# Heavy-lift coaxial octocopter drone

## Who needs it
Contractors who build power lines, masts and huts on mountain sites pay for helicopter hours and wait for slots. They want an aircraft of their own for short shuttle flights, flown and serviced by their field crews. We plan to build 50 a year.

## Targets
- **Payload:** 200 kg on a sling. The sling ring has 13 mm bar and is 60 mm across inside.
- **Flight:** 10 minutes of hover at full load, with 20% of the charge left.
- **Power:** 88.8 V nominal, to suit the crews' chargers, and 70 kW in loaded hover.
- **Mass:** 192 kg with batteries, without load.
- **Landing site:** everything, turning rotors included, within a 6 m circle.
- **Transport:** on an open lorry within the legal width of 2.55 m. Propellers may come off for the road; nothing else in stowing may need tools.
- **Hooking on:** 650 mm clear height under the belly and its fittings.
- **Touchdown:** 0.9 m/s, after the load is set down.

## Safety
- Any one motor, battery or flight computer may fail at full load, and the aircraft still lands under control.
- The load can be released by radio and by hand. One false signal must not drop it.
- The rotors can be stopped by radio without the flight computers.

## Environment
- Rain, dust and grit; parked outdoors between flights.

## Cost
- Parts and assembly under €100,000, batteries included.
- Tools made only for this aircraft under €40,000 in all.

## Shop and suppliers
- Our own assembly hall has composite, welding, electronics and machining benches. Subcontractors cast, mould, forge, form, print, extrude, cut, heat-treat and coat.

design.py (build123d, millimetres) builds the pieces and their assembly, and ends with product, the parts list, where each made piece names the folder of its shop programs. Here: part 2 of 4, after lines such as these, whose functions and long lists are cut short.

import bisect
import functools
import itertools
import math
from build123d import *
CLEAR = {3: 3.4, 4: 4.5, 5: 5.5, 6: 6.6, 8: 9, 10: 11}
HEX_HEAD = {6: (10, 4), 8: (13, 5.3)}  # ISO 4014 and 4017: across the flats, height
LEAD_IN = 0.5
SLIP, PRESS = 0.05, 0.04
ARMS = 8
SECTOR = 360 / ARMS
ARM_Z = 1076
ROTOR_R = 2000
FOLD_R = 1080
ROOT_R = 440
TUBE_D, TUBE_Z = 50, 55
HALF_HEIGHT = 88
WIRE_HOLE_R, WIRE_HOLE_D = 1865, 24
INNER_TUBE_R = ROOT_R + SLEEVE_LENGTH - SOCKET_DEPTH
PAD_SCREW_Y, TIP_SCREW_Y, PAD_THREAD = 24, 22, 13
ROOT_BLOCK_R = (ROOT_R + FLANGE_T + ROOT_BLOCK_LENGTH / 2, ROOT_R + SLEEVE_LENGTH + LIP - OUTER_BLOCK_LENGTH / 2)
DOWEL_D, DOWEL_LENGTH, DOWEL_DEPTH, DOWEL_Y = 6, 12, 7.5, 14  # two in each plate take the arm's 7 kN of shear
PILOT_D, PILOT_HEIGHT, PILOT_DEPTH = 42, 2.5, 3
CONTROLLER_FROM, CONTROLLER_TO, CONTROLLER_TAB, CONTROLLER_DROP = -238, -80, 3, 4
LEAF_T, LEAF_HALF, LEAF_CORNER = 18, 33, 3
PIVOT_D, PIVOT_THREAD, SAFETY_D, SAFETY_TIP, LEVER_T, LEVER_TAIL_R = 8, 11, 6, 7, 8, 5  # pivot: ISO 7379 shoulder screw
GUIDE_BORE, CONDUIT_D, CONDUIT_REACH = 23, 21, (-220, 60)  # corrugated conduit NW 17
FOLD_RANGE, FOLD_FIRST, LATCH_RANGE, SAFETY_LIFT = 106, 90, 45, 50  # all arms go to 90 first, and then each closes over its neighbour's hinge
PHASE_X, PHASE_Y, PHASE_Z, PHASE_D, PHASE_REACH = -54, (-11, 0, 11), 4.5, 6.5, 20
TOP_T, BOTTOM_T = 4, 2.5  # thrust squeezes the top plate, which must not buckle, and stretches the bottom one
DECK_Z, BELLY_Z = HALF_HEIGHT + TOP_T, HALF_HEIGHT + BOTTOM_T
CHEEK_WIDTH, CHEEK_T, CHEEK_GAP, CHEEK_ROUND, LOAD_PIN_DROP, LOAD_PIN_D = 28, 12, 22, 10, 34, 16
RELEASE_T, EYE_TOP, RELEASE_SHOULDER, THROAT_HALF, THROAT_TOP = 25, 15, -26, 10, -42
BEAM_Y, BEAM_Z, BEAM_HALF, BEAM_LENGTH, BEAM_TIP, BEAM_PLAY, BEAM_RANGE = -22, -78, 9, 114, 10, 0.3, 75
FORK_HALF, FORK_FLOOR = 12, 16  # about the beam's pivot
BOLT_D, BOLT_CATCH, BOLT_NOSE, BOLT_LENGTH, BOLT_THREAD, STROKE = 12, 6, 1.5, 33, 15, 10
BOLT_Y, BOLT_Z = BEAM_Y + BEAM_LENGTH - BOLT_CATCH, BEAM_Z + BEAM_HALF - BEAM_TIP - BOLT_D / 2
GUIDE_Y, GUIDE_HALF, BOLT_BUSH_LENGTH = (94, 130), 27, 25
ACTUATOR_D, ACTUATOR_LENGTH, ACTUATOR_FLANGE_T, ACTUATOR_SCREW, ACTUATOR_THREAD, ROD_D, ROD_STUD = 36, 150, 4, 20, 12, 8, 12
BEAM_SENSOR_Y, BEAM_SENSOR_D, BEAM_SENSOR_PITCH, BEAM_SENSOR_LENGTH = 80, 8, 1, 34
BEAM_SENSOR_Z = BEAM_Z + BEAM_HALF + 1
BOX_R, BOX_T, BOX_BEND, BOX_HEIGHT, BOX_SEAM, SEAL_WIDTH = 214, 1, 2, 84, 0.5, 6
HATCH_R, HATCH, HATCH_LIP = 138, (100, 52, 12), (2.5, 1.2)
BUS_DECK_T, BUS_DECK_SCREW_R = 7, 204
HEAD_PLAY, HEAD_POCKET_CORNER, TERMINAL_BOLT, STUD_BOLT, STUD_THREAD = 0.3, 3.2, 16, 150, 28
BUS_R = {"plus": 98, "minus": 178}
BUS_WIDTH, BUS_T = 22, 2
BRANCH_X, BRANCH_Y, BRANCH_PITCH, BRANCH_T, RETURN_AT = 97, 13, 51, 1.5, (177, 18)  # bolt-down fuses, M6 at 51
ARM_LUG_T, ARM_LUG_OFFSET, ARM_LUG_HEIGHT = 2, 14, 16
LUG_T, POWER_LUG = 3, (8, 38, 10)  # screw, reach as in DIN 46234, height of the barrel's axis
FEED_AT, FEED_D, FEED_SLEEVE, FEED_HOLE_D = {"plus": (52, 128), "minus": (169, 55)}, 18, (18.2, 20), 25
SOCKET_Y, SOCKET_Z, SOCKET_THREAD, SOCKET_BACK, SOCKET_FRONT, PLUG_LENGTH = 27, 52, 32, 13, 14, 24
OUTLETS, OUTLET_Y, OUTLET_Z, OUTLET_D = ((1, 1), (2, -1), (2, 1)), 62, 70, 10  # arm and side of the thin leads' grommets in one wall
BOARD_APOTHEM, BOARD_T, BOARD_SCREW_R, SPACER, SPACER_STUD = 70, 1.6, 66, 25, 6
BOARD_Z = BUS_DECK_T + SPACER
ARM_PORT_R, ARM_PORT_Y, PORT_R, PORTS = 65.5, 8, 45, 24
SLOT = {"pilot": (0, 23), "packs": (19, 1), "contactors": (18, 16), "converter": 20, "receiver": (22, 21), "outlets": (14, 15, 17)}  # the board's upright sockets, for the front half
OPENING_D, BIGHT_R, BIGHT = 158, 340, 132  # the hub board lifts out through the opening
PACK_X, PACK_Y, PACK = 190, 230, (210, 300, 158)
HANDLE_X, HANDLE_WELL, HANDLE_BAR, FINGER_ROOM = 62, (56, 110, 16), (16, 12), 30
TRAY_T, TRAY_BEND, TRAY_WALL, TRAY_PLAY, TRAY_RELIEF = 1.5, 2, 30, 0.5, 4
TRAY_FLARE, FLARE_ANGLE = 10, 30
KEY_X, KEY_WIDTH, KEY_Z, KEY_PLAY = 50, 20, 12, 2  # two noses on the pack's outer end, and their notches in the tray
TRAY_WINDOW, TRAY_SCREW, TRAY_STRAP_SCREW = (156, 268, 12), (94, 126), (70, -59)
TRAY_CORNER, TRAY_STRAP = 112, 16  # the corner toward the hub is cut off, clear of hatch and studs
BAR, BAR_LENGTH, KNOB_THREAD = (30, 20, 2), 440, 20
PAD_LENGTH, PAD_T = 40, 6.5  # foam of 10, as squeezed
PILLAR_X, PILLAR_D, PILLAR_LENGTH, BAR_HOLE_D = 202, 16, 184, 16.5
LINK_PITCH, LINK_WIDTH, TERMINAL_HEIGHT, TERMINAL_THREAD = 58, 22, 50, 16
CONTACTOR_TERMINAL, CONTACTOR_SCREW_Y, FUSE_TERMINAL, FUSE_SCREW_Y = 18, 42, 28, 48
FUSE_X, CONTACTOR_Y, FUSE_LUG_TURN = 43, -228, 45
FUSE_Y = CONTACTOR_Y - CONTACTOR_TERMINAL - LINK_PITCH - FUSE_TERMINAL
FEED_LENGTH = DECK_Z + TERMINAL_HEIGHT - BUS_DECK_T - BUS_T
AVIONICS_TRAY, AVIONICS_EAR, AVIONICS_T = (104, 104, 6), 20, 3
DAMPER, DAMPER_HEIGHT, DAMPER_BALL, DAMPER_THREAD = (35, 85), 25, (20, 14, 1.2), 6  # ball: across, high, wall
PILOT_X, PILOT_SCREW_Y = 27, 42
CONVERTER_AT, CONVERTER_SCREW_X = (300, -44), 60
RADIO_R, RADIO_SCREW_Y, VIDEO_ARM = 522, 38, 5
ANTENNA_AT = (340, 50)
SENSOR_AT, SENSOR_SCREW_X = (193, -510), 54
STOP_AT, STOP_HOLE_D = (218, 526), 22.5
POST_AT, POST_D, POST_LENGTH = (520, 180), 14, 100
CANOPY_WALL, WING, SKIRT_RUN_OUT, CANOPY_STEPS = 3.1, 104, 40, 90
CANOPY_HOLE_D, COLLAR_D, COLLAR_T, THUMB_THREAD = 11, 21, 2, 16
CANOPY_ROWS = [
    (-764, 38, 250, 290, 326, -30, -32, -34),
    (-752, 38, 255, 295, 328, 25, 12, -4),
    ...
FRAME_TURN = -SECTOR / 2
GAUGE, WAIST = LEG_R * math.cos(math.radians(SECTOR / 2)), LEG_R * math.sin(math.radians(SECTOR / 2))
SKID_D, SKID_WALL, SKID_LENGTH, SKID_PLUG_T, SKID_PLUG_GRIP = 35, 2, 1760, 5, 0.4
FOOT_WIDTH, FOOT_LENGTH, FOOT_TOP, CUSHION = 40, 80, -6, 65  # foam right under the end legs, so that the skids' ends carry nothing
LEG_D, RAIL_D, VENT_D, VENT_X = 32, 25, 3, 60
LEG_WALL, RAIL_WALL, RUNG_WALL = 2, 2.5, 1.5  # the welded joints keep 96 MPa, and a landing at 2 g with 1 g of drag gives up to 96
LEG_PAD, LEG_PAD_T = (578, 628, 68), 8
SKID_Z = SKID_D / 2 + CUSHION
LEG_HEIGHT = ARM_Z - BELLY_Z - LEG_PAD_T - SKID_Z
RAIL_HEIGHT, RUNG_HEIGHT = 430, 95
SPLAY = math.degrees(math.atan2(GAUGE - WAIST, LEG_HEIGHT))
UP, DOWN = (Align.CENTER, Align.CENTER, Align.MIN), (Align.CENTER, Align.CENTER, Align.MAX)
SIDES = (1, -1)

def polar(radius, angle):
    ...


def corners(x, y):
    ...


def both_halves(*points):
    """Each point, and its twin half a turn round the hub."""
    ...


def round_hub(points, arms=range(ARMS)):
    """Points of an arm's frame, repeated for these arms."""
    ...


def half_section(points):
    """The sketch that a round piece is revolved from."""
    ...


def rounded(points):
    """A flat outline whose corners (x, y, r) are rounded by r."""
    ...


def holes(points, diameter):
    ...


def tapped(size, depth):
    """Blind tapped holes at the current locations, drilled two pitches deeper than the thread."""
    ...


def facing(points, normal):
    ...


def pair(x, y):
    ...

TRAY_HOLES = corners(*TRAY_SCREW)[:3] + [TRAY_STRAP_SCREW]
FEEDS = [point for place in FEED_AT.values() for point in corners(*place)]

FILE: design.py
def beam_outline():
    """About its pivot. The ring hangs a fifth of the way to the tip, so the bolt bears 400 N of the 1962 and is drawn by 230 N, dry.
    The tip's ramp pushes the bolt back when the beam is shut by hand; the tail stops it open."""
    top, seat = BEAM_HALF, BEAM_HALF - BEAM_TIP
    tail = (FORK_FLOOR - LEVER_TAIL_R) / math.sin(math.radians(BEAM_RANGE))
    with BuildSketch() as sketch:
        add(rounded([(0, -top), (-BEAM_Y + THROAT_HALF, -top, 30), (BEAM_LENGTH - 14, seat, 30), (BEAM_LENGTH, seat), (BEAM_LENGTH, seat + 1), (BEAM_LENGTH - BOLT_CATCH - 1, top, 2), (0, top)]))
        with BuildSketch(mode=Mode.PRIVATE) as hub:
            Circle(top)
            with Locations((-tail, 0)):
                Circle(LEVER_TAIL_R)
        make_hull(hub.edges())
    return sketch.sketch


def make_load_beam():
    with BuildPart() as part:
        extrude(beam_outline(), LEVER_T / 2, both=True)
        Hole(PIVOT_D / 2)
    return part.part


def make_release_bolt():
    """z = 0 is its nose."""
    with BuildPart() as part:
        radius = (BOLT_D - SLIP) / 2
        revolve(half_section([(0, 0), (radius, 0, BOLT_NOSE), (radius, BOLT_LENGTH, LEAD_IN), (0, BOLT_LENGTH)]), Axis.Z)
        with Locations((0, 0, BOLT_LENGTH)):
            tapped(6, BOLT_THREAD)
    return part.part


def make_release_actuator():
    """z = 0 is its flange, and the rod runs right through."""
    with BuildPart() as part:
        revolve(half_section([(ROD_D / 2 + SLIP, 0), (14, 0), (14, 46), (ACTUATOR_D / 2, 50), (ACTUATOR_D / 2, ACTUATOR_LENGTH, 2), (ROD_D / 2 + SLIP, ACTUATOR_LENGTH)]), Axis.Z)
        with BuildSketch():
            RectangleRounded(RELEASE_T, 2 * GUIDE_HALF - 2, 8)
            holes([(0, 0)], ROD_D + 2 * SLIP)
            holes(both_halves((0, ACTUATOR_SCREW)), CLEAR[5])
        extrude(amount=ACTUATOR_FLANGE_T)
    return part.part


def make_beam_sensor():
    """z = 0 is its face, which is set 1 mm over the shut beam and locked with threadlocker."""
    with BuildPart() as part:
        Cylinder(BEAM_SENSOR_D / 2, BEAM_SENSOR_LENGTH, align=UP)
        chamfer(part.edges().filter_by(GeomType.CIRCLE), LEAD_IN)
    return part.part


def make_actuator_rod():
    """The knob on its tail opens the hook by hand."""
    rod, tail = ROD_D / 2, GUIDE_Y[1] + ACTUATOR_LENGTH - BOLT_Y - BOLT_LENGTH
    with BuildPart() as part:
        revolve(half_section([(0, -ROD_STUD), (3, -ROD_STUD), (3, 0), (rod, 0), (rod, tail), (6, tail), (6, tail + 12), (13, tail + 15), (13, tail + 21, 2), (0, tail + 21)]), Axis.Z)
    return part.part


# ---------------------------------------------------------------- power and avionics

# In an arm's frame, for its upper motor and its lower: the fuse's two ends, and the return.
BRANCH_IN, BRANCH_OUT, RETURNS = pair(BRANCH_X, BRANCH_Y), pair(BRANCH_X + BRANCH_PITCH, BRANCH_Y), pair(*RETURN_AT)
RING_BOLTS = {"plus": round_hub(BRANCH_IN), "minus": round_hub(RETURNS)}
BUS_BOLTS = RING_BOLTS["plus"] + RING_BOLTS["minus"] + round_hub(BRANCH_OUT)


def bus_ring(bus):
    """Each of the four packs feeds it through a stud of its own; on the plus ring these stand on ears."""
    feeds = corners(*FEED_AT[bus])
    with BuildPart() as part:
        with BuildSketch():
            Circle(BUS_R[bus] + BUS_WIDTH / 2)
            if bus == "plus":
                for x, y in feeds:
                    SlotCenterPoint((x / 2, y / 2), (x, y), BUS_WIDTH)
            Circle(BUS_R[bus] - BUS_WIDTH / 2, mode=Mode.SUBTRACT)
            holes(RING_BOLTS[bus], CLEAR[6])
            holes(feeds, CLEAR[8])
        extrude(amount=BUS_T)
    return part.part


def make_bus_ring_a():
    return bus_ring("plus")


def make_minus_ring():
    return bus_ring("minus")


def make_feed_stud():
    """A hollow pillar. One bolt, whose head is captive under the ring, clamps ring, stud and lug together: its nut and spring washer tighten both joints from above, at 15 N m."""
    with BuildPart() as part:
        Cylinder(FEED_D / 2, FEED_LENGTH, align=UP)
        chamfer(part.edges().filter_by(GeomType.CIRCLE), LEAD_IN)
        Hole(CLEAR[8] / 2)
    return part.part


BUS_DECK_SCREWS = round_hub([(BUS_DECK_SCREW_R, 0)])
BOARD_SCREWS = [polar(BOARD_SCREW_R, (k + 0.5) * SECTOR) for k in range(ARMS)]
CAPTIVE_BOLTS = {6: BUS_BOLTS, 8: FEEDS}


def head_pocket(size):
    """Keeps a bolt's head from turning, and hides it from below: its outline and its depth."""
    flats, height = HEX_HEAD[size]
    return (round(1.3 * flats), flats + HEAD_PLAY, HEAD_POCKET_CORNER), height + HEAD_PLAY


def box_outline(offset):
    """So far outside the wall's inner face."""
    with BuildSketch() as sketch:
        RegularPolygon(BOX_R + offset, ARMS, major_radius=False, rotation=SECTOR / 2)
        fillet(sketch.vertices(), max(BOX_BEND + offset, 0.5))
    return sketch.sketch


def bus_deck_outline():
    return box_outline(-0.1)


def make_bus_deck():
    with BuildPart() as part:
        with BuildSketch():
            add(bus_deck_outline())
            holes(BUS_DECK_SCREWS, CLEAR[5])
            holes(BOARD_SCREWS, 3)
        extrude(amount=BUS_DECK_T)
        for size, points in CAPTIVE_BOLTS.items():
            outline, depth = head_pocket(size)
            with BuildSketch(Plane.XY.offset(BUS_DECK_T)):
                with Locations(points):
                    RectangleRounded(*outline)
            extrude(amount=-depth, mode=Mode.SUBTRACT)
    return part.part


# Arm, y in that arm's frame, height, diameter.
WALL_HOLES = ([(k, side * SOCKET_Y, SOCKET_Z, SOCKET_THREAD + 0.3) for k in range(ARMS // 2 + 1) for side in SIDES if 0 < k + side / 2 < ARMS / 2]
              + [(k, side * OUTLET_Y, OUTLET_Z, OUTLET_D) for k, side in OUTLETS])


def make_bus_wall():
    """Half of the wall. The two halves are bonded round the deck, and their seams filled, with sealant."""
    with BuildPart() as part:
        with BuildSketch():
            add(box_outline(BOX_T))
            add(box_outline(0), mode=Mode.SUBTRACT)
            split(bisect_by=Plane.ZX.offset(BOX_SEAM / 2))
        extrude(amount=BOX_HEIGHT)
        for k, y, z, diameter in WALL_HOLES:
            with Locations(Rot(0, 0, k * SECTOR) * Pos(BOX_R, y, z) * Rot(0, 90, 0)):
                Cylinder(diameter / 2, 4 * BOX_T, mode=Mode.SUBTRACT)
    return part.part


def make_wall_seal():
    """z = 0 is the wall's edge. Its bulb is 6 high, and is drawn as the top plate squeezes it."""
    def band(width):
        return box_outline((BOX_T + width) / 2) - box_outline((BOX_T - width) / 2)

    outside, groove = band(SEAL_WIDTH), band(BOX_T)
    with BuildPart() as part:
        extrude(outside, HALF_HEIGHT - BOX_HEIGHT, both=True)
        extrude(groove, HALF_HEIGHT - BOX_HEIGHT, dir=(0, 0, -1), mode=Mode.SUBTRACT)
    return part.part


def make_hatch_cover():
    """z = 0 is the top plate's underside. It is peeled out once the packs are off; a 10 mm socket then reaches all six nuts straight from above."""
    def outline(offset):
        return RectangleRounded(HATCH[0] + 2 * offset, HATCH[1] + 2 * offset, HATCH[2] + offset)

    lip, lip_t = HATCH_LIP
    with BuildPart() as part:
        for offset, low, high, mode in ((lip, TOP_T, TOP_T + lip_t, Mode.ADD), (0, 0, TOP_T, Mode.ADD), (0.8, -1.5, 0, Mode.ADD), (-2, -1.5, TOP_T + lip_t - 2, Mode.SUBTRACT)):
            with BuildSketch(Plane.XY.offset(low)):
                outline(offset)
            extrude(amount=high - low, mode=mode)
    return part.part


def make_branch_fuse():
    with BuildPart() as part:
        with BuildSketch():
            with Locations((BRANCH_PITCH / 2, 0)):
                RectangleRounded(BRANCH_PITCH + 17, 16, 3)
            holes([(0, 0), (BRANCH_PITCH, 0)], 6.4)
        extrude(amount=BRANCH_T)
        with Locations((BRANCH_PITCH / 2, 0, -BRANCH_T)):
            Box(26, 19, 11, align=UP)
    return part.part


def make_motor_socket():
    """z = 0 is the wall's outer face. A flat keys the plug."""
    with BuildPart() as part:
        revolve(half_section([(0, -SOCKET_BACK), (SOCKET_THREAD / 2, -SOCKET_BACK, 1), (SOCKET_THREAD / 2, 0), (19, 0), (19, 3), (15, 3), (15, SOCKET_FRONT), (0, SOCKET_FRONT)]), Axis.Z)
        extrude(Pos(0, 0, SOCKET_FRONT) * plug_nose(), -SOCKET_FRONT, mode=Mode.SUBTRACT)
    return part.part


def plug_nose():
    with BuildSketch() as sketch:
        Circle(12)
        split(bisect_by=Plane.YZ.offset(-10))
    return sketch.sketch


def make_motor_plug():
    with BuildPart() as part:
        revolve(half_section([(0, 0), (14, 0), (14, PLUG_LENGTH, 2), (0, PLUG_LENGTH)]), Axis.Z)
        extrude(plug_nose(), 1 - SOCKET_FRONT)
    return part.part


def make_lug(size, reach, height):
    with BuildPart() as part:
        with BuildSketch():
            SlotCenterPoint((size / 2, 0), (0, 0), 2 * size + 2)
            Circle(size / 2 + 0.2, mode=Mode.SUBTRACT)
        extrude(amount=LUG_T)
        with BuildSketch(Plane.YZ.offset(size + 3)):
            with Locations((0, height)):
                SlotOverall(18, 2 * height - 3)
        extrude(amount=reach - size - 3)
    return part.part


def make_arm_lug():
    with BuildPart() as part:
        with BuildSketch():
            SlotCenterPoint((ARM_LUG_OFFSET / 2, 0), (0, 0), 12)
            Circle(3.2, mode=Mode.SUBTRACT)
        extrude(amount=ARM_LUG_T)
        with Locations((ARM_LUG_OFFSET, 0)):
            Cylinder(4.5, ARM_LUG_HEIGHT, align=UP)
    return part.part


def make_hub_board():
    with BuildPart() as part:
        with BuildSketch():
            RegularPolygon(BOARD_APOTHEM, ARMS, major_radius=False, rotation=SECTOR / 2)
            holes(BOARD_SCREWS, 3.2)
        extrude(amount=BOARD_T)
    return part.part


def make_spacer():
    with BuildPart() as part:
        with BuildSketch():
            RegularPolygon(2.75, 6, major_radius=False)
        extrude(amount=SPACER)
        Cylinder(1.5, SPACER_STUD, align=DOWN)
        with Locations((0, 0, SPACER)):
            Hole(1.5, 8)
    return part.part


def make_grommet(hole, wall):
    with BuildPart() as part:
        r = hole / 2
        revolve(half_section([(r - 2.5, -2), (r, -2), (r + 1, 0), (r, 0), (r, wall), (r + 3, wall), (r + 3, wall + 2, 1), (r - 2.5, wall + 2)]), Axis.Z)
    return part.part


def port_angle(slot):
    return (slot + 0.5) * 360 / PORTS


def make_opening_grommet():
    """Its membrane shuts the box and lets the board's two lamps show; it is slit to a hole for each lead."""
    rising = [*SLOT["pilot"], *SLOT["packs"], *SLOT["contactors"], SLOT["converter"], *SLOT["receiver"]]
    with BuildPart() as part:
        add(make_grommet(OPENING_D, TOP_T))
        with BuildSketch(Plane.XY.offset(-2)):
            Circle(OPENING_D / 2 - 1)
            holes(both_halves(*(polar(PORT_R, port_angle(slot)) for slot in rising)), 5.5)
        extrude(amount=2)
    return part.part


TRAY_FLAT = [size / 2 + TRAY_PLAY - TRAY_BEND for size in PACK[:2]]
# Each wall, a quarter turn after the last: how far out the floor's edge lies, and where the wall starts and ends along it.
TRAY_WALLS = [(TRAY_FLAT[turn % 2], TRAY_RELIEF - TRAY_FLAT[1 - turn % 2] + TRAY_CORNER * (turn == 0), TRAY_FLAT[1 - turn % 2] - TRAY_RELIEF - TRAY_CORNER * (turn == 3)) for turn in range(4)]


def tray_floor():
    def cut_corner(x, y, cut, *radius):
        return rounded([(*point, *radius) for point in corners(x, y)[:3] + [(x - cut, -y), (x, cut - y)]])

    x, y, radius = TRAY_WINDOW[0] / 2, TRAY_WINDOW[1] / 2, TRAY_WINDOW[2]
    with BuildSketch() as sketch:
        add(cut_corner(*TRAY_FLAT, TRAY_CORNER))
        add(cut_corner(x, y, round(TRAY_CORNER + x + y - sum(TRAY_FLAT) + TRAY_STRAP * math.sqrt(2)), radius), mode=Mode.SUBTRACT)
        holes(TRAY_HOLES, CLEAR[4])
    return sketch.sketch


def make_battery_tray():
    """Four walls bent up from a floor with a window, and flared to guide the pack in."""
    reach, rise = polar(TRAY_FLARE, 90 - FLARE_ANGLE)
    with BuildPart() as part:
        extrude(tray_floor(), TRAY_T, dir=(0, 0, 1))
        for turn, (edge, start, end) in enumerate(TRAY_WALLS):
            wall = edge + TRAY_BEND + TRAY_T / 2
            with BuildSketch(Plane.XZ.rotated((0, 0, 90 * turn)).offset(-end)):
                with BuildLine():
                    FilletPolyline((edge - 1, TRAY_T / 2), (wall, TRAY_T / 2), (wall, TRAY_WALL), (wall + reach, TRAY_WALL + rise), radius=TRAY_BEND + TRAY_T / 2)
                trace(line_width=TRAY_T)
            extrude(amount=end - start)
        with Locations([(side * KEY_X, PACK[1] / 2, KEY_Z - KEY_PLAY) for side in SIDES]):
            Box(KEY_WIDTH + 2 * KEY_PLAY, 2 * TRAY_FLARE, TRAY_WALL + TRAY_FLARE, align=UP, mode=Mode.SUBTRACT)
    return part.part


def make_mirrored_tray():
    tray = make_battery_tray()
    with BuildPart() as part:
        mirror(tray, Plane.YZ)
    return part.part


PLUG_Z, PLUG_OUT, PLUG_REACH = 135, 24, 40  # plus socket in the outer end, minus in the inner
PLUG_TURN = (-105, 24)  # their outlets, up from pointing away from the lugs: each lead curls down in a bend that gives as its plug is drawn
PLUS_PIN, MINUS_PIN = (10, 0), (14, 6)  # outside and bore: neither enters the other's socket


def contact(outside, bore):
    with BuildSketch() as sketch:
        Circle(outside / 2)
        if bore:
            Circle(bore / 2, mode=Mode.SUBTRACT)
    return sketch.sketch


def make_battery():
    """Two bow handles stand over shallow wells, with room for a gloved hand."""
    width, length, height = PACK
    grip, bow, bar = HANDLE_WELL[1] / 2, height + FINGER_ROOM - HANDLE_WELL[2], HANDLE_BAR[1]
    with BuildPart() as part:
        with Locations((0, 0, 3)):
            Box(width, length, height - 3, align=UP)
        fillet(part.edges().filter_by(Axis.Z), 12)
        fillet(part.edges().group_by(Axis.Z)[-1], 10)
        with GridLocations(width - 30, 0, 2, 1):
            Box(20, length - 80, 3, align=UP)
        with Locations([(side * HANDLE_X, 0, height) for side in SIDES]):
            Box(*HANDLE_WELL, align=DOWN, mode=Mode.SUBTRACT)
        with BuildSketch([Plane.YZ.offset(side * HANDLE_X) for side in SIDES]):
            add(rounded([(-grip - bar, height), (-grip - bar, bow + bar, bar + 4), (grip + bar, bow + bar, bar + 4), (grip + bar, height),
                         (grip, height), (grip, bow, 4), (-grip, bow, 4), (-grip, height)]))
        extrude(amount=HANDLE_BAR[0] / 2, both=True)
        with Locations([(side * KEY_X, length / 2, KEY_Z - TRAY_T) for side in SIDES]):
            Box(KEY_WIDTH, 18, 24, align=UP)
        for end, pin in zip(SIDES, (PLUS_PIN, MINUS_PIN)):
            extrude(Plane((0, end * length / 2, PLUG_Z), z_dir=(0, end, 0)) * contact(*pin), 16, dir=(0, -end, 0), mode=Mode.SUBTRACT)
    return part.part


def make_battery_plug(pin):
    """z points out of the socket; the cable leaves along x."""
    with BuildPart() as part:
        Cylinder(12, PLUG_OUT + 10, align=UP)
        extrude(contact(*pin), -15)
        with Locations((0, 0, PLUG_OUT)):
            Cylinder(9, PLUG_REACH, rotation=(0, 90, 0), align=UP)
    return part.part


def make_battery_bar():
    width, height, wall = BAR
    with BuildPart() as part:
        with BuildSketch(Plane.XZ):
            Rectangle(width, height)
            Rectangle(width - 2 * wall, height - 2 * wall, mode=Mode.SUBTRACT)
        extrude(amount=BAR_LENGTH / 2, both=True)
        Hole(CLEAR[8] / 2)
        Cylinder(BAR_HOLE_D / 2, height, align=DOWN, mode=Mode.SUBTRACT)
    return part.part


def pillar(diameter, length, size):
    with BuildPart() as part:
        Cylinder(diameter / 2, length, align=UP)
        chamfer(part.edges().filter_by(GeomType.CIRCLE), LEAD_IN)
        with Locations(facing([(0, 0, length)], (0, 0, 1)) + facing([(0, 0, 0)], (0, 0, -1))):
            tapped(size, 3 * size)
    return part.part


def make_battery_pillar():
    return pillar(PILLAR_D, PILLAR_LENGTH, 8)


def make_post():
    return pillar(POST_D, POST_LENGTH, 6)


def make_star_knob():
    with BuildPart() as part:
        with BuildSketch(Plane.XY.offset(8)):
            Circle(25)
            with PolarLocations(28, 7):
                Circle(8, mode=Mode.SUBTRACT)
        extrude(amount=12)
        Cylinder(10, 8, align=UP)
        Cylinder(4, KNOB_THREAD, align=DOWN)
    return part.part


def flanged_case(size, corner, screws, hole, flange=3, foot=None):
    """A bought unit's case, on a foot that reaches out to its screws."""
    with BuildPart() as part:
        with BuildSketch():
            RectangleRounded(*size[:2], corner)
        extrude(amount=size[2])
        with BuildSketch():
            RectangleRounded(foot or max(size[0] - 4, 2 * abs(screws[0][0]) + 12), max(size[1] - 4, 2 * abs(screws[0][1]) + 12), 5)
            holes(screws, CLEAR[hole])
        extrude(amount=flange)
    return part.part


def power_terminals(case, places):
    with BuildPart() as part:
        add(case)
        with Locations([(0, y, TERMINAL_HEIGHT) for y in places]):
            Cylinder(9, 8, align=DOWN)
            Hole(4, TERMINAL_THREAD)
    return part.part


CONTACTOR_TERMINALS, FUSE_TERMINALS = (CONTACTOR_TERMINAL, -CONTACTOR_TERMINAL), (FUSE_TERMINAL, -FUSE_TERMINAL)
CONTACTOR_SIZE = (66, 68, TERMINAL_HEIGHT - 4)


def make_contactor():
    return power_terminals(flanged_case(CONTACTOR_SIZE, 16, both_halves((0, CONTACTOR_SCREW_Y)), 4, foot=18), CONTACTOR_TERMINALS)


def make_fuse():
    return power_terminals(flanged_case((34, 82, TERMINAL_HEIGHT - 4), 6, both_halves((0, FUSE_SCREW_Y)), 4), FUSE_TERMINALS)


STUD_RUN = Vector(FUSE_X - FEED_AT["plus"][0], CONTACTOR_Y + CONTACTOR_TERMINAL + FEED_AT["plus"][1])


def link(pitch):
    """Its shrunk sleeve and the boots over screws and nuts are left out"""
    with BuildPart() as part:
        with BuildSketch():
            with Locations((0, -pitch / 2)):
                RectangleRounded(LINK_WIDTH, pitch + LINK_WIDTH, 6)
            holes([(0, 0), (0, -pitch)], CLEAR[8])
        extrude(amount=LUG_T)
    return part.part


def make_fuse_link():
    return link(LINK_PITCH)


def make_stud_link():
    return link(STUD_RUN.length)


def make_converter():
    with BuildPart() as part:
        add(flanged_case((104, 56, 32), 4, both_halves((CONVERTER_SCREW_X, 0)), 4))
        with Locations((0, 0, 24)):
            with GridLocations(0, 7, 1, 7):
                Box(104, 4, 8, align=UP, mode=Mode.SUBTRACT)
    return part.part


def make_radio(whips, height):
    with BuildPart() as part:
        add(flanged_case((40, 62, 20), 4, both_halves((0, RADIO_SCREW_Y)), 4))
        with Locations([(x, 20, 0) for x in whips]):
            Cylinder(4.5, height, align=UP)
    return part.part


PILOT_SCREWS = corners(PILOT_X, PILOT_SCREW_Y)


def make_flight_controller():
    with BuildPart() as part:
        add(flanged_case((46, 72, 16), 4, both_halves((0, PILOT_SCREW_Y)), 3))
        with BuildSketch():
            RectangleRounded(38, 38, 3)
        extrude(amount=36)
    return part.part


def make_avionics_tray():
    """Its ears lie between the hatches."""
    with BuildPart() as part:
        with BuildSketch():
            RectangleRounded(*AVIONICS_TRAY)
            for x, y in corners(*DAMPER):
                SlotCenterPoint((x, y / 2), (x, y), AVIONICS_EAR)
            holes(corners(*DAMPER), CLEAR[4])
            holes(PILOT_SCREWS, 3)
        extrude(amount=AVIONICS_T)
    return part.part


def make_damper():
    """A hollow silicone ball between two metal ends. Four of 0.7 N/mm carry 0.35 kg at 14 Hz, under the rotors' 20 to 39 turns a second,
    and pass about a tenth of the blades' 41 to 77 Hz. The leads to the tray hang slack."""
    (across, high, wall), foot, neck = DAMPER_BALL, 3, 5
    with BuildPart() as part:
        revolve(half_section([(0, -DAMPER_THREAD), (2, -DAMPER_THREAD), (2, 0), (7.5, 0), (7.5, foot), (neck, foot), (across / 2, foot + high / 2), (neck, foot + high),
                              (neck, DAMPER_HEIGHT), (2, DAMPER_HEIGHT), (2, DAMPER_HEIGHT - DAMPER_THREAD), (0, DAMPER_HEIGHT - DAMPER_THREAD)]), Axis.Z)
        revolve(half_section([(0, foot), (neck - wall, foot), (across / 2 - wall, foot + high / 2), (neck - wall, foot + high), (0, foot + high)]), Axis.Z, mode=Mode.SUBTRACT)
        with Locations(facing([(0, 0, foot + high / 2)], (1, 0, 0))):
            Cylinder(0.75, across, align=UP, mode=Mode.SUBTRACT)  # vent
    return part.part


def make_antenna():
    with BuildPart() as part:
        revolve(half_section([(0, -12), (3, -12), (3, 0), (36, 0, 3), (36, 12), (26, 22), (0, 24)]), Axis.Z)
    return part.part

def make_turret(lens):
    """A ball turret that hangs from z = 0 and looks forward and down. Its gimbal is drawn rigid"""
    with BuildPart() as part:
        revolve(half_section([(0, 0), (62, 0), (62, -4), (47, -4), (47, -42, 4), (36, -42), (36, -70), (0, -70)]), Axis.Z)
        with Locations((0, 0, -96)):
            Sphere(50)
        with Locations(facing([(0, -30, -126)], (0, -1, -1))):
            Cylinder(lens / 2, 20, align=UP, mode=Mode.SUBTRACT)
        with Locations(both_halves((SENSOR_SCREW_X, 0))):
            Hole(CLEAR[4] / 2, 5)
    return part.part


def make_stop_button():
    """z = 0 is the panel's face. Its knob, which latches in, is drawn fixed"""
    with BuildPart() as part:
        revolve(half_section([(0, -42), (9.5, -42), (9.5, -14), (11, -14), (11, 0), (15, 0), (15, 8), (10, 8), (10, 16), (20, 16), (20, 26, 5), (0, 26)]), Axis.Z)
    return part.part


# ---------------------------------------------------------------- canopy

def faired(points, steps=CANOPY_STEPS):
    """Even steps along a polygon whose corners are cut twice over, and eased so that no radius is too tight to form."""
    for _ in range(2):
        cut = [p for a, b in zip(points, points[1:]) for p in (a * 0.75 + b * 0.25, a * 0.25 + b * 0.75)]
        points = [points[0], *cut[1:-1], points[-1]]
    run = [0, *itertools.accumulate((b - a).length for a, b in zip(points, points[1:]))]

    def along(length):
        n = min(bisect.bisect(run, length), len(run) - 1)
        return points[n - 1] + (points[n] - points[n - 1]) * ((length - run[n - 1]) / (run[n] - run[n - 1]))

    even = [along(run[-1] * k / steps) for k in range(steps + 1)]
    return [even[0], *((a + b * 2 + c) / 4 for a, b, c in zip(even, even[1:], even[2:])), even[-1]]


@functools.cache
def canopy_net():
    """The inside of the canopy: a crowned spine, a step, a shoulder, a second step, a flat wing and a drafted skirt."""
    rows = []
    for y, bow, spine, rib, rim, crown, shoulder, wing in CANOPY_ROWS:
        a, b, s, t = rib - spine, rim - rib, crown - shoulder, shoulder - wing
        half = [(0.4 * spine, crown), (0.85 * spine, crown - 0.35 * s), (spine, crown - 0.55 * s), (spine + 0.18 * a, shoulder), (spine + 0.4 * a, shoulder - 0.12 * t),
                (spine + 0.85 * a, shoulder - 0.52 * t), (rib, shoulder - 0.68 * t), (rib + 0.14 * b, wing), (rib + 0.25 * b, wing), (rib + 0.45 * b, wing), (rib + 0.62 * b, wing),
                (rim - 0.08 * b - 8, 0.82 * wing - 0.18 * SKIRT_RUN_OUT), (rim - 3, 0.4 * wing - 0.6 * SKIRT_RUN_OUT), (rim + 9, -SKIRT_RUN_OUT)]
        rows.append(faired([Vector(x, y + bow * (x / 330) ** 2, z) for x, z in [(-x, z) for x, z in half[::-1]] + half]))
    return [faired(list(column)) for column in zip(*rows)]


def canopy_body(wall, floor):
    """All that lies above floor and under the skin, which stands wall outside the net."""
    net = canopy_net()

    def normal(i, j):
        along = net[min(i + 1, len(net) - 1)][j] - net[max(i - 1, 0)][j]
        return along.cross(net[i][min(j + 1, len(net[i]) - 1)] - net[i][max(j - 1, 0)]).normalized()

    skin = Face.make_surface_from_array_of_points([[p + normal(i, j) * wall for j, p in enumerate(row)] for i, row in enumerate(net)], tol=0.1, min_deg=3, max_deg=3)
    block = Solid.make_box(1600, 1800, 400, Plane((-800, -900, floor)))
    return min(block.split(skin, keep=Keep.ALL), key=lambda solid: solid.volume)


def make_canopy():
    outside, inside = canopy_body(CANOPY_WALL, 0), canopy_body(0, -10)
    with BuildPart() as part:
        add(outside)
        add(inside, mode=Mode.SUBTRACT)
        with Locations([(x, y, WING) for x, y in corners(*POST_AT)]):
            Cylinder(CANOPY_HOLE_D / 2, 20, mode=Mode.SUBTRACT)
    return part.part


def collar_outline():
    """Bonded in. It takes the screw's preload, so that the canopy is not squeezed."""
    spigot, flange, top = CANOPY_HOLE_D / 2 - 0.1, COLLAR_D / 2, CANOPY_WALL + COLLAR_T
    return [(spigot, 0, 0.3), (spigot, CANOPY_WALL), (flange, CANOPY_WALL), (flange, top, LEAD_IN), (CLEAR[6] / 2, top), (CLEAR[6] / 2, 0)]


def make_canopy_collar():
    with BuildPart() as part:
        revolve(half_section(collar_outline()), Axis.Z)
    return part.part


def make_canopy_screw():
    """A low knurled head for the fingers; it stays captive in its collar."""
    with BuildPart() as part:
        revolve(half_section([(0, -THUMB_THREAD), (3, -THUMB_THREAD, 0.6), (3, 0), (6, 0), (6, 2), (10, 2, LEAD_IN), (10, 7, LEAD_IN), (0, 7)]), Axis.Z)
    return part.part


# ---------------------------------------------------------------- landing frame

def splay_x(height):
    return GAUGE - height * math.tan(math.radians(SPLAY))


def leaning(angle):
    """Upright, but for a lean toward +x."""
    return Vector(0, 0, 1).rotate(Axis.Y, angle)


CORNER_RUN = Vector(splay_x(RAIL_HEIGHT) - GAUGE, GAUGE - WAIST)
CORNER_TURN = math.degrees(math.atan2(CORNER_RUN.Y, CORNER_RUN.X))
SPLAYED_LENGTH = LEG_HEIGHT / math.cos(math.radians(SPLAY))


def frame_member(name):
    """A tube along x from 0: diameter, wall, length, and its copes as (x, diameter, axis of the tube that it meets)."""
    upright, lean = Vector(0, 0, 1), leaning(-SPLAY).rotate(Axis.Z, -CORNER_TURN)
    if name.endswith("leg"):
        return LEG_D, LEG_WALL, LEG_HEIGHT if name == "Upright leg" else SPLAYED_LENGTH, [(0, SKID_D, upright)]
    length, first, last = {
        "Side rail": (2 * WAIST, upright, upright),
        "Left corner rail": (CORNER_RUN.length, upright, Vector(lean.X, -lean.Y, lean.Z)),
        "Right corner rail": (CORNER_RUN.length, upright, lean),
        "Upper rung": (2 * splay_x(RAIL_HEIGHT), leaning(SPLAY), leaning(-SPLAY)),
        "Lower rung": (2 * splay_x(RUNG_HEIGHT), leaning(SPLAY), leaning(-SPLAY)),
    }[name]
    return RAIL_D, RUNG_WALL if name.endswith("rung") else RAIL_WALL, length, [(0, LEG_D, first), (length, LEG_D, last)]


def coped_tube(name, mitre=0):
    diameter, wall, length, copes = frame_member(name)
    with BuildPart() as part:
        with BuildSketch(Plane.YZ):
            Circle(diameter / 2)
            Circle(diameter / 2 - wall, mode=Mode.SUBTRACT)
        extrude(amount=length + (diameter if mitre else 0))
        if mitre:
            split(bisect_by=Plane((length, 0, 0), z_dir=(*polar(1, -mitre), 0)), keep=Keep.BOTTOM)
        for x, size, axis in copes:
            with Locations(facing([(x, 0, 0)], axis)):
                Cylinder(size / 2, 2 * size, mode=Mode.SUBTRACT)
        with Locations((VENT_X, 0, 0)):
            Cylinder(VENT_D / 2, diameter, align=DOWN, mode=Mode.SUBTRACT)  # weld vent
    return part.part


def make_upright_leg():
    return coped_tube("Upright leg")


def make_splayed_leg():
    return coped_tube("Splayed leg", SPLAY)


def make_side_rail():
    return coped_tube("Side rail")


def make_left_corner_rail():
    return coped_tube("Left corner rail")


def make_right_corner_rail():
    return coped_tube("Right corner rail")


def make_upper_rung():
    return coped_tube("Upper rung")


def make_lower_rung():
    return coped_tube("Lower rung")


def make_skid():
    with BuildPart() as part:
        with BuildSketch(Plane.XZ):
            Circle(SKID_D / 2)
            Circle(SKID_D / 2 - SKID_WALL, mode=Mode.SUBTRACT)
        extrude(amount=SKID_LENGTH / 2, both=True)
    return part.part


def make_leg_pad():
    inner, outer, width = LEG_PAD
    with BuildPart() as part:
        with BuildSketch():
            with Locations(((inner + outer) / 2, 0)):
                RectangleRounded(outer - inner, width, 8)
            holes([(ROOT_BLOCK_R[1], side * PAD_SCREW_Y) for side in SIDES], CLEAR[6])
        extrude(amount=-LEG_PAD_T)
    return part.part


def make_foot():
    """A saddle, bonded under the skid. Squeezed by 39 mm it gives 2.8 kN: on all four that is 74 MPa in the frame, and on one alone 78 MPa."""
    with BuildPart() as part:
        with BuildSketch(Plane.XZ):
            add(rounded([(FOOT_WIDTH / 2, FOOT_TOP), (-FOOT_WIDTH / 2, FOOT_TOP), (-FOOT_WIDTH / 2, -SKID_Z, 6), (FOOT_WIDTH / 2, -SKID_Z, 6)]))
            Circle(SKID_D / 2, mode=Mode.SUBTRACT)
        extrude(amount=FOOT_LENGTH / 2, both=True)
    return part.part


def make_skid_plug():
    """Its skirt is larger than the skid's bore, and grips it."""
    skirt = SKID_D / 2 - SKID_WALL + SKID_PLUG_GRIP
    with BuildPart() as part:
        revolve(half_section([(0, SKID_PLUG_T), (SKID_D / 2, SKID_PLUG_T, 3), (SKID_D / 2, 0), (skirt, 0), (skirt, -12, 1), (skirt - 3, -12), (skirt - 3, 0), (0, 0)]), Axis.Z)
    return part.part


# ---------------------------------------------------------------- standard parts

def make_screw(standard, size, length):
    head, height, key = {"ISO4762": {3: (5.5, 3, 2.5), 4: (7, 4, 3), 6: (10, 6, 5), 8: (13, 8, 6), 10: (16, 10, 8)},
                         "ISO7380": {3: (5.7, 1.65, 2), 4: (7.6, 2.2, 2.5), 5: (9.5, 2.75, 3), 6: (10.5, 3.3, 4), 8: (14, 4.4, 5)}}[standard][size]
    crown = [(head / 2, height, size / 10)] if standard == "ISO4762" else [(head / 2, 0.15 * height), (0.4 * head, 0.6 * height), (0.24 * head, height)]
    with BuildPart() as part:
        revolve(half_section([(0, -length), (size / 2, -length, size / 10), (size / 2, 0), (head / 2, 0), *crown, (0, height)]), Axis.Z)
        with BuildSketch(Plane.XY.offset(height)):
            RegularPolygon(key / 2, 6, major_radius=False)
        extrude(amount=-0.55 * height, mode=Mode.SUBTRACT)
    return part.part


def make_locknut(size):
    flats, body, height = {4: (7, 3.2, 5), 6: (10, 5.2, 7)}[size]
    with BuildPart() as part:
        with BuildSketch():
            RegularPolygon(flats / 2, 6, major_radius=False)
        extrude(amount=body)
        Cylinder(0.45 * flats, height, align=UP)
        Hole(size / 2)
    return part.part


def make_hex_bolt(size, length):
    flats, height = HEX_HEAD[size]
    with BuildPart() as part:
        Cylinder(size / 2, length, align=DOWN)
        chamfer(part.edges().sort_by(Axis.Z)[0], size / 10)
        with BuildSketch():
            RegularPolygon(flats / 2, 6, major_radius=False)
        extrude(amount=height)
    return part.part


def make_stud_nut():
    with BuildPart() as part:
        with BuildSketch():
            RegularPolygon(HEX_HEAD[8][0] / 2, 6, major_radius=False)
        extrude(amount=6.8)
        Hole(4)
    return part.part


def make_dowel():
    with BuildPart() as part:
        Cylinder(DOWEL_D / 2, DOWEL_LENGTH, align=UP)
        chamfer(part.edges().filter_by(GeomType.CIRCLE), LEAD_IN)
    return part.part


def make_pad():
    with BuildPart() as part:
        Box(BAR[0], PAD_LENGTH, PAD_T, align=DOWN)
    return part.part


# ---------------------------------------------------------------- where everything stands

HUB = Pos(0, 0, ARM_Z)
TOP, UNDER = HUB * Pos(0, 0, DECK_Z), HUB * Pos(0, 0, -BELLY_Z) * Rot(180, 0, 0)
STATIONS = [HUB * Rot(0, 0, k * SECTOR) for k in range(ARMS)]
LEVELS = (Rot(0, 0, 0), Rot(180, 0, 0))
HALF_ARMS = [station * level for station in STATIONS for level in LEVELS]
FOLDS = [station * Pos(FOLD_R, 0, 0) for station in STATIONS]
MOTORS = [half * Pos(ROTOR_R, 0, HALF_HEIGHT) for half in HALF_ARMS]
HALVES = [TOP, TOP * Rot(0, 0, 180)]
HOOK = HUB * Pos(0, 0, -BELLY_Z - LOAD_PIN_DROP)
FRAME = Pos(0, 0, SKID_Z) * Rot(0, 0, FRAME_TURN)
FRAME_SIDES = [FRAME, FRAME * Rot(0, 0, 180)]
OUTWARD, INWARD, SIDEWAYS = Rot(0, 90, 0), Rot(0, -90, 0), Rot(-90, 0, 0)
BOLT = HOOK * Pos(0, 0, BOLT_Z) * SIDEWAYS
BEAM = HOOK * Pos(0, BEAM_Y, BEAM_Z) * Location(Plane.YZ)
BUS_TOP = BUS_DECK_T + BUS_T
PACK_PLACES = [half * Pos(side * PACK_X, -PACK_Y, TRAY_T) * Rot(0, 0, 180) for half in HALVES for side in SIDES]
PLUS_PLUGS, MINUS_PLUGS = ([place * Pos(0, end * PACK[1] / 2, PLUG_Z) * Rot(0, side * turn, 0) * Location(Plane((0, 0, 0), (-side, 0, 0), (0, end, 0))) for place, side in zip(PACK_PLACES, SIDES * 2)]
                           for end, turn in zip(SIDES, PLUG_TURN))
LINES = [half * Pos(side * FUSE_X, 0, 0) for half in HALVES for side in SIDES]  # each pack's fuse and contactor stand in a line
LINKS = [line * Pos(0, CONTACTOR_Y - CONTACTOR_TERMINAL, TERMINAL_HEIGHT) for line in LINES]
STUD_LINKS = [half * Pos(side * FEED_AT["plus"][0], -FEED_AT["plus"][1], TERMINAL_HEIGHT) * Rot(0, 0, side * math.degrees(math.atan2(STUD_RUN.X, -STUD_RUN.Y))) for half in HALVES for side in SIDES]
FUSE_LUGS = [line * Pos(0, FUSE_Y - FUSE_TERMINAL, TERMINAL_HEIGHT) * Rot(0, 0, side * FUSE_LUG_TURN - 90) for line, side in zip(LINES, SIDES * 2)]
MINUS_LUGS = [half * Pos(side * FEED_AT["minus"][0], -FEED_AT["minus"][1], TERMINAL_HEIGHT) * Rot(0, 0, 90 - 90 * side) for half in HALVES for side in SIDES]
ARM_LUGS = [station * Pos(x, y, z) * Rot(0, 0, math.copysign(90, y)) for points, z in ((BRANCH_OUT, BUS_TOP + BRANCH_T), (RETURNS, BUS_TOP)) for station in STATIONS for x, y in points]
SOCKETS = [station * Pos(BOX_R + BOX_T, side * SOCKET_Y, SOCKET_Z) * OUTWARD for station in STATIONS for side in SIDES]
WALL_OUTLETS = [STATIONS[k + turn] * Pos(BOX_R, side * OUTLET_Y, OUTLET_Z) for turn in (ARMS // 2, 0) for k, side in OUTLETS]
VIDEO = STATIONS[VIDEO_ARM] * Pos(RADIO_R, 0, DECK_Z) * Rot(0, 0, 90)
BAR_Z = PILLAR_LENGTH - BAR[1] + BAR[2]
PILOT_Z = DAMPER_HEIGHT + AVIONICS_T


def at(places, points, z=0):
    return [place * Pos(x, y, z) for place in places for x, y in points]


def tube_line(r, way=OUTWARD):
    return [half * Pos(r, 0, TUBE_Z) * way for half in HALF_ARMS]


def way(place, direction):
    """A direction of that frame, in the product's."""
    return [round(v, 6) for v in Vector(direction).transform(Plane(place).reverse_transform, is_direction=True)]


def spot(place, point=(0, 0, 0)):
    return [round(v, 3) for v in (place * Pos(*point)).position]


def copies(piece, count, group=0):
    """The names of that piece's copies in this arm, motor or half, of which each has count."""
    return [f"{piece}-{group * count + n + 1}" for n in range(count)]


def copy(piece, index):
    return f"{piece}-{index + 1}"


# ---------------------------------------------------------------- cables

def cable(diameter, colour, *points):
    """Each point: body, frame, place and heading in that frame."""
    return {"d": diameter, "finish": f"{colour} rubber", "through": [[body, spot(frame, point), way(frame, heading)] for body, frame, point, heading in points]}


X, Y, Z = Vector(1, 0, 0), Vector(0, 1, 0), Vector(0, 0, 1)


def arm_cables(k, up):
    """One motor's supply pair and its signal lead, PWM and CAN: from fuse, ring and board to its socket, and from its plug through its tube; then its three phase leads.
    At the fold they run in a stiff conduit, tied in the outer guide and sliding in the inner: it bends to R46, and draws the 85 mm that this takes from the bight in the hub."""
    station, arm, motor = STATIONS[k], f"arm {k + 1}", MOTORS[2 * k + (up < 0)]
    level, back, front = up * TUBE_Z, BOX_R + BOX_T - SOCKET_BACK, BOX_R + BOX_T + SOCKET_FRONT + PLUG_LENGTH
    plus = route(station, ((BRANCH_OUT[0][0], up * (BRANCH_Y + ARM_LUG_OFFSET), BUS_TOP + BRANCH_T + ARM_LUG_HEIGHT), Z), ((RETURN_AT[0] + 2, up * SOCKET_Y, SOCKET_Z + 3.6), X))
    minus = route(station, ((RETURN_AT[0], up * (RETURN_AT[1] + ARM_LUG_OFFSET), BUS_TOP + ARM_LUG_HEIGHT), Z))
    signal = route(station, ((BOARD_APOTHEM, up * ARM_PORT_Y, BOARD_Z + BOARD_T + 2), X), ((BRANCH_OUT[0][0], up * 3, SOCKET_Z), X))
    out = []
    for diameter, colour, start, y, z in ((7, "red", plus, 0, 3.6), (7, "black", minus, 0, -3.6), (5, "grey", signal, -6.3, 0)):
        inner = [(front, SOCKET_Y, SOCKET_Z), (BIGHT_R, BIGHT, 0.7 * level), (ROOT_R - 15, 16, level), (INNER_TUBE_R, 16, level), *((FOLD_R + x, 2, level) for x in (CONDUIT_REACH[0], -LEAF_T))]
        outer = [(FOLD_R + LEAF_T, 2, level), (WIRE_HOLE_R - 140, 2, level), (WIRE_HOLE_R - 38, 2, level - up * 9)]
        run = [(body, station, (px, up * (py + y), pz + z), X) for body, points in (("frame", inner), (arm, outer)) for px, py, pz in points]
        out += [cable(diameter, colour, *start, *route(station, ((back, up * (SOCKET_Y + y), SOCKET_Z + z), X))),
                cable(diameter, colour, *run, (arm, station, (WIRE_HOLE_R - up * z, up * (2 + y), up * (HALF_HEIGHT - CONTROLLER_DROP)), Z * up))]
    out.append(cable(CONDUIT_D, "black", *((body, station, (FOLD_R + x, 0, level), X) for body, x in (("frame", CONDUIT_REACH[0]), ("frame", -LEAF_T), (arm, LEAF_T), (arm, CONDUIT_REACH[1])))))
    return out + [cable(PHASE_D, "black", (arm, motor, (CONTROLLER_TO - PHASE_REACH, y, PHASE_Z), X), (arm, motor, (PHASE_X - 2.5, y, PHASE_Z), X)) for y in PHASE_Y]


def from_port(slot, height, frame=HUB):
    """Up from an upright socket of the hub board, and over to the outside at that height."""
    ray = frame * Rot(0, 0, port_angle(slot))
    return [("frame", ray, (PORT_R, 0, BOARD_Z + BOARD_T), Z), ("frame", ray, (PORT_R, 0, height - 18), Z), ("frame", ray, (PORT_R + 18, 0, height), X)]


def route(frame, *points):
    return [("frame", frame, point, heading) for point, heading in points]


def battery_leads(colour, plugs, lugs, end, turn):
    """From each plug in one even bend down to its lug's level, and on to the lug."""
    (across, up), level, y = polar(1, turn), TERMINAL_HEIGHT + POWER_LUG[2] - TRAY_T, end * (PACK[1] / 2 + PLUG_OUT)
    bend = (PLUG_Z + PLUG_REACH * up - level) / (1 + across)
    centre, out = PLUG_REACH * across + bend * up, []
    for place, side, plug, lug in zip(PACK_PLACES, SIDES * 2, plugs, lugs):
        between = [((-side * (centre + bend), y, level + bend), -Z)] * (across > 0) + [((-side * centre, y, level), X * side)]
        out.append(cable(16, colour, *route(plug, ((PLUG_REACH, 0, PLUG_OUT), X)), *route(place, *between), *route(lug, ((POWER_LUG[1], 0, POWER_LUG[2]), -X))))
    return out


def hub_cables():
    out, run = [], DECK_Z + 13
    for pole in zip(("red", "black"), (PLUS_PLUGS, MINUS_PLUGS), (FUSE_LUGS, MINUS_LUGS), SIDES, PLUG_TURN):
        out += battery_leads(*pole)
    for half in (HUB, HUB * Rot(0, 0, 180)):
        pilot, inner_end, coil = DECK_Z + PILOT_Z + 9, PACK_Y - PACK[1] / 2, CONTACTOR_Y + CONTACTOR_SIZE[1] / 2
        (cx, cy), (ax, ay) = CONVERTER_AT, ANTENNA_AT
        out += [cable(4, "grey", *from_port(slot, run, half), *route(half, ((90, side * 56, run), X), ((125, side * (inner_end - 12), run + 20), Y * side), ((125, side * inner_end, run + 20), Y * side)))
                for slot, side in zip(SLOT["packs"], (-1, 1))]
        out += [cable(4, "black", *from_port(slot, run, half), *route(half, ((side * 17, -88, run), -Y), ((side * 32, -128, run), -Y), ((side * 32, coil, run), -Y))) for slot, side in zip(SLOT["contactors"], SIDES)]
        out += [cable(4, "black", *from_port(slot, run, half), *route(half, ((100, y - 22, run), X), ((PACK_X, y - 22, run), X), ((cx - 56, y, run), X), ((RADIO_R - 31, y, run), X)))
                for slot, y in zip(SLOT["receiver"], (-7, -12))]
        out += [cable(5, "grey", *from_port(slot, run, half), *route(half, ((81, side * 10, run + 18), Z), ((63, side * 10, run + 36), -X), ((PILOT_X + 19, side * 10, run + 36), -X)))
                for slot, side in zip(SLOT["pilot"], SIDES)]
        out += [cable(5, "black", *route(half, ((PACK_X + PACK[0] / 2, -150, run + 36), X), ((cx + 35, cy - 28, run), Y))),
                cable(5, "black", *from_port(SLOT["converter"], run, half), *route(half, ((100, cy + 4, run), X), ((cx - 52, cy + 4, run), X))),
                cable(3, "black", *route(half, ((ax - 24, ay, DECK_Z + POST_LENGTH), -Z), ((280, 36, pilot), -X), ((130, 30, pilot), -X), ((PILOT_X + 23, 28, pilot), -X))),
                cable(4, "grey", *route(half, ((10, 31 - RADIO_R, run), Y), ((0, -400, run), Y), ((0, -190, run), Y), ((-PILOT_X - 12, -80, pilot), Y), ((-PILOT_X - 12, -36, pilot), Y)))]

    def to_belly(x, y, z=0):
        return route(HUB, ((x, y, z - BELLY_Z + 15), -Z), ((x, y, z - BELLY_Z), -Z))

    def through_window(angle):
        return route(HUB, ((*polar(272, angle), 20), -Z), ((*polar(272, angle), -BELLY_Z), -Z))

    tail = GUIDE_Y[1] + ACTUATOR_LENGTH - 20
    ends = [to_belly(4 - SENSOR_AT[0], SENSOR_AT[1]), through_window(5.5 * SECTOR) + route(HOOK, ((0, -CHEEK_GAP / 2 - CHEEK_T - 16, 0), Y)), to_belly(*SENSOR_AT),
            to_belly(STOP_AT[0] + 4, STOP_AT[1], 42), to_belly(STOP_AT[0] - 4, STOP_AT[1], 42),
            through_window(2.5 * SECTOR) + [("hook", BOLT, (-60, 0, tail), X), ("hook", BOLT, (-ACTUATOR_D / 2, 0, tail), X)]]
    for slot, outlet, (_, side), end in zip([slot - turn for turn in (0, PORTS // 2) for slot in SLOT["outlets"]], WALL_OUTLETS, OUTLETS * 2, ends):
        out.append(cable(5, "black", *from_port(slot, OUTLET_Z), *route(outlet, ((-90, -side * 29, 0), X), ((-20, 0, 0), X), ((8, 0, 0), X)), *end))
    sensor = [((0, BEAM_SENSOR_Y, BEAM_SENSOR_Z + BEAM_SENSOR_LENGTH), Z), ((0, BEAM_SENSOR_Y + 16, -20), Y), ((0, tail - 16, BOLT_Z + 34), Y), ((0, tail, BOLT_Z + ACTUATOR_D / 2), -Z)]
    return out + [cable(3, "black", *(("hook", HOOK, point, heading) for point, heading in sensor)),
                  cable(5, "blue", *route(VIDEO, ((20, 0, 10), X), ((50, 0, 10), X)), *route(HUB, ((-250, -440, DECK_Z - 20), -Z)), *to_belly(-4 - SENSOR_AT[0], SENSOR_AT[1]))]


# ---------------------------------------------------------------- joins and order of assembly

def put(names, frame, direction, travel):
    return {"put": [names] if isinstance(names, str) else names, "from": way(frame, direction), "travel": travel}


def put_along(names, frame, *moves):
    """Its moves in that frame, from its place outward."""
    return {"put": [names] if isinstance(names, str) else names, "path": [[round(v * move.length, 3) for v in way(frame, move)] for move in moves]}


def group(name, first, *steps):
    return {"group": name, "steps": [{"put": [first] if isinstance(first, str) else first}, *steps]}


def motor_order(m):
    """Each bearing is pressed on by its inner ring, while its outer ring is free or slides into its seat. The bell is balanced once its glue has set."""
    seat, one = MOTORS[m], lambda piece: copy(piece, m)
    foot, head = zip(copies("Bearing outer ring", 2, m), copies("Bearing inner ring", 2, m))
    foot_washer, head_washer = (one("Thrust ring"), one("Wave washer"))[::SIDES[m % 2]]
    return [group(f"bell {m + 1}", one("Bell cap"), put(one("Rotor shaft"), seat, Z, 80), put(list(head), seat, -Z, 60), put(one("Flux ring"), seat, -Z, 20), put(one("Magnet ring"), seat, -Z, 45)),
            group(f"motor {m + 1}", one("Motor base"), put(one("Stator"), seat, Z, 55), put(head_washer, seat, Z, 15), put(f"@bell {m + 1}", seat, Z, 65),
                  put(foot_washer, seat, -Z, 20), put(list(foot), seat, -Z, 20), put(one("Circlip"), seat, -Z, 10))]


def arm_order(k):
    """Each controller's leads are fed through grommet and tube as it is lowered. Its motor then slides in from the tip, with its leads into the terminals, and drops into its pilot."""
    arm, one, two = STATIONS[k], lambda piece: copy(piece, k), lambda piece: copies(piece, 2, k)
    sleeves, guides = copies("Tube sleeve", 6, k), copies("Fold guide", 4, k)
    outer = [put(sleeves[4:], arm, -X, 165), put(guides[2:], arm, -X, 15), *(put(bush, arm, Z * up, 25) for bush, up in zip(two("Hinge bush"), SIDES)), put(one("Catch pin"), arm, Z, 55),
             put(two("Latch nut")[1], arm, -Z, 12), put(two("Tube tie")[1], arm, X, 40), put(two("Outer tube"), arm, X, 105),
             put(one("End tie"), arm, X, 320), put(one("Motor block"), arm, X, 105), put(one("End cap"), arm, X, 10), put(two("End cap screw"), arm, X, 15)]
    for m in (2 * k, 2 * k + 1):
        seat = MOTORS[m]
        outer += [put(copy("Sleeve grommet", m), seat, Z, 15), put(copy("Speed controller", m), seat, Z, 20), put(copies("Controller screw", 4, m), seat, Z, 15),
                  put_along(f"@motor {m + 1}", seat, Z * PILOT_DEPTH, X * (PHASE_REACH + 5), Z * 20), put(copies("Motor screw", 4, m), seat, Z, 90)]
    return [group(f"root {k + 1}", one("Root block"), put(sleeves[:2], arm, -X, 165), put(one("Outer root block"), arm, X, 30)),
            group(f"inner arm {k + 1}", one("Inner leaf"), put(sleeves[2:4], arm, X, 165), put(guides[:2], arm, X, 15), put(two("Tube tie")[0], arm, -X, 40),
                  put(two("Inner tube"), arm, -X, 105), put(f"@root {k + 1}", arm, -X, 105)),
            group(f"outer arm {k + 1}", one("Outer leaf"), *outer)]


def fold_order(k):
    """The leads go through the inner tubes with bare contacts, which are then latched into their plugs' shells."""
    arm, one = STATIONS[k], lambda piece: copy(piece, k)
    return [put(f"@outer arm {k + 1}", arm, X, 40), put(one("Hinge pin"), arm, Z, 170), put(copies("Hinge clip", 2, k), arm, Y, 20),
            put(one("Latch lever"), arm, -Y, 30), put(one("Latch pivot"), arm, Z, 55), put(copies("Latch nut", 2, k)[0], arm, -Z, 15), put(one("Safety pin"), arm, Z, SAFETY_LIFT),
            *(put_along(plug, arm, X * 20, Y * side * 70, Z * -200) for plug, side in zip(copies("Motor plug", 2, k), SIDES))]


def side_frame_order(n):
    side, (front, back) = FRAME_SIDES[n], copies("Upright leg", 2, n)
    steps = [put(copy("Side rail", n), side, Y, 20), put(back, side, Y, 20)]
    for end, rail, leg in zip((-1, 1), ("Left corner rail", "Right corner rail"), copies("Splayed leg", 2, n)):
        run = Vector(CORNER_RUN.X, end * CORNER_RUN.Y).normalized()
        steps += [put(copy(rail, n), side, run, 20), put(leg, side, run, 20)]
    return group(f"side frame {n + 1}", front, *steps, put(copy("Skid", n), side, -Z, 30))


RINGS = ("Bus ring A", "Minus ring")
MOTOR_COUNT = 2 * ARMS
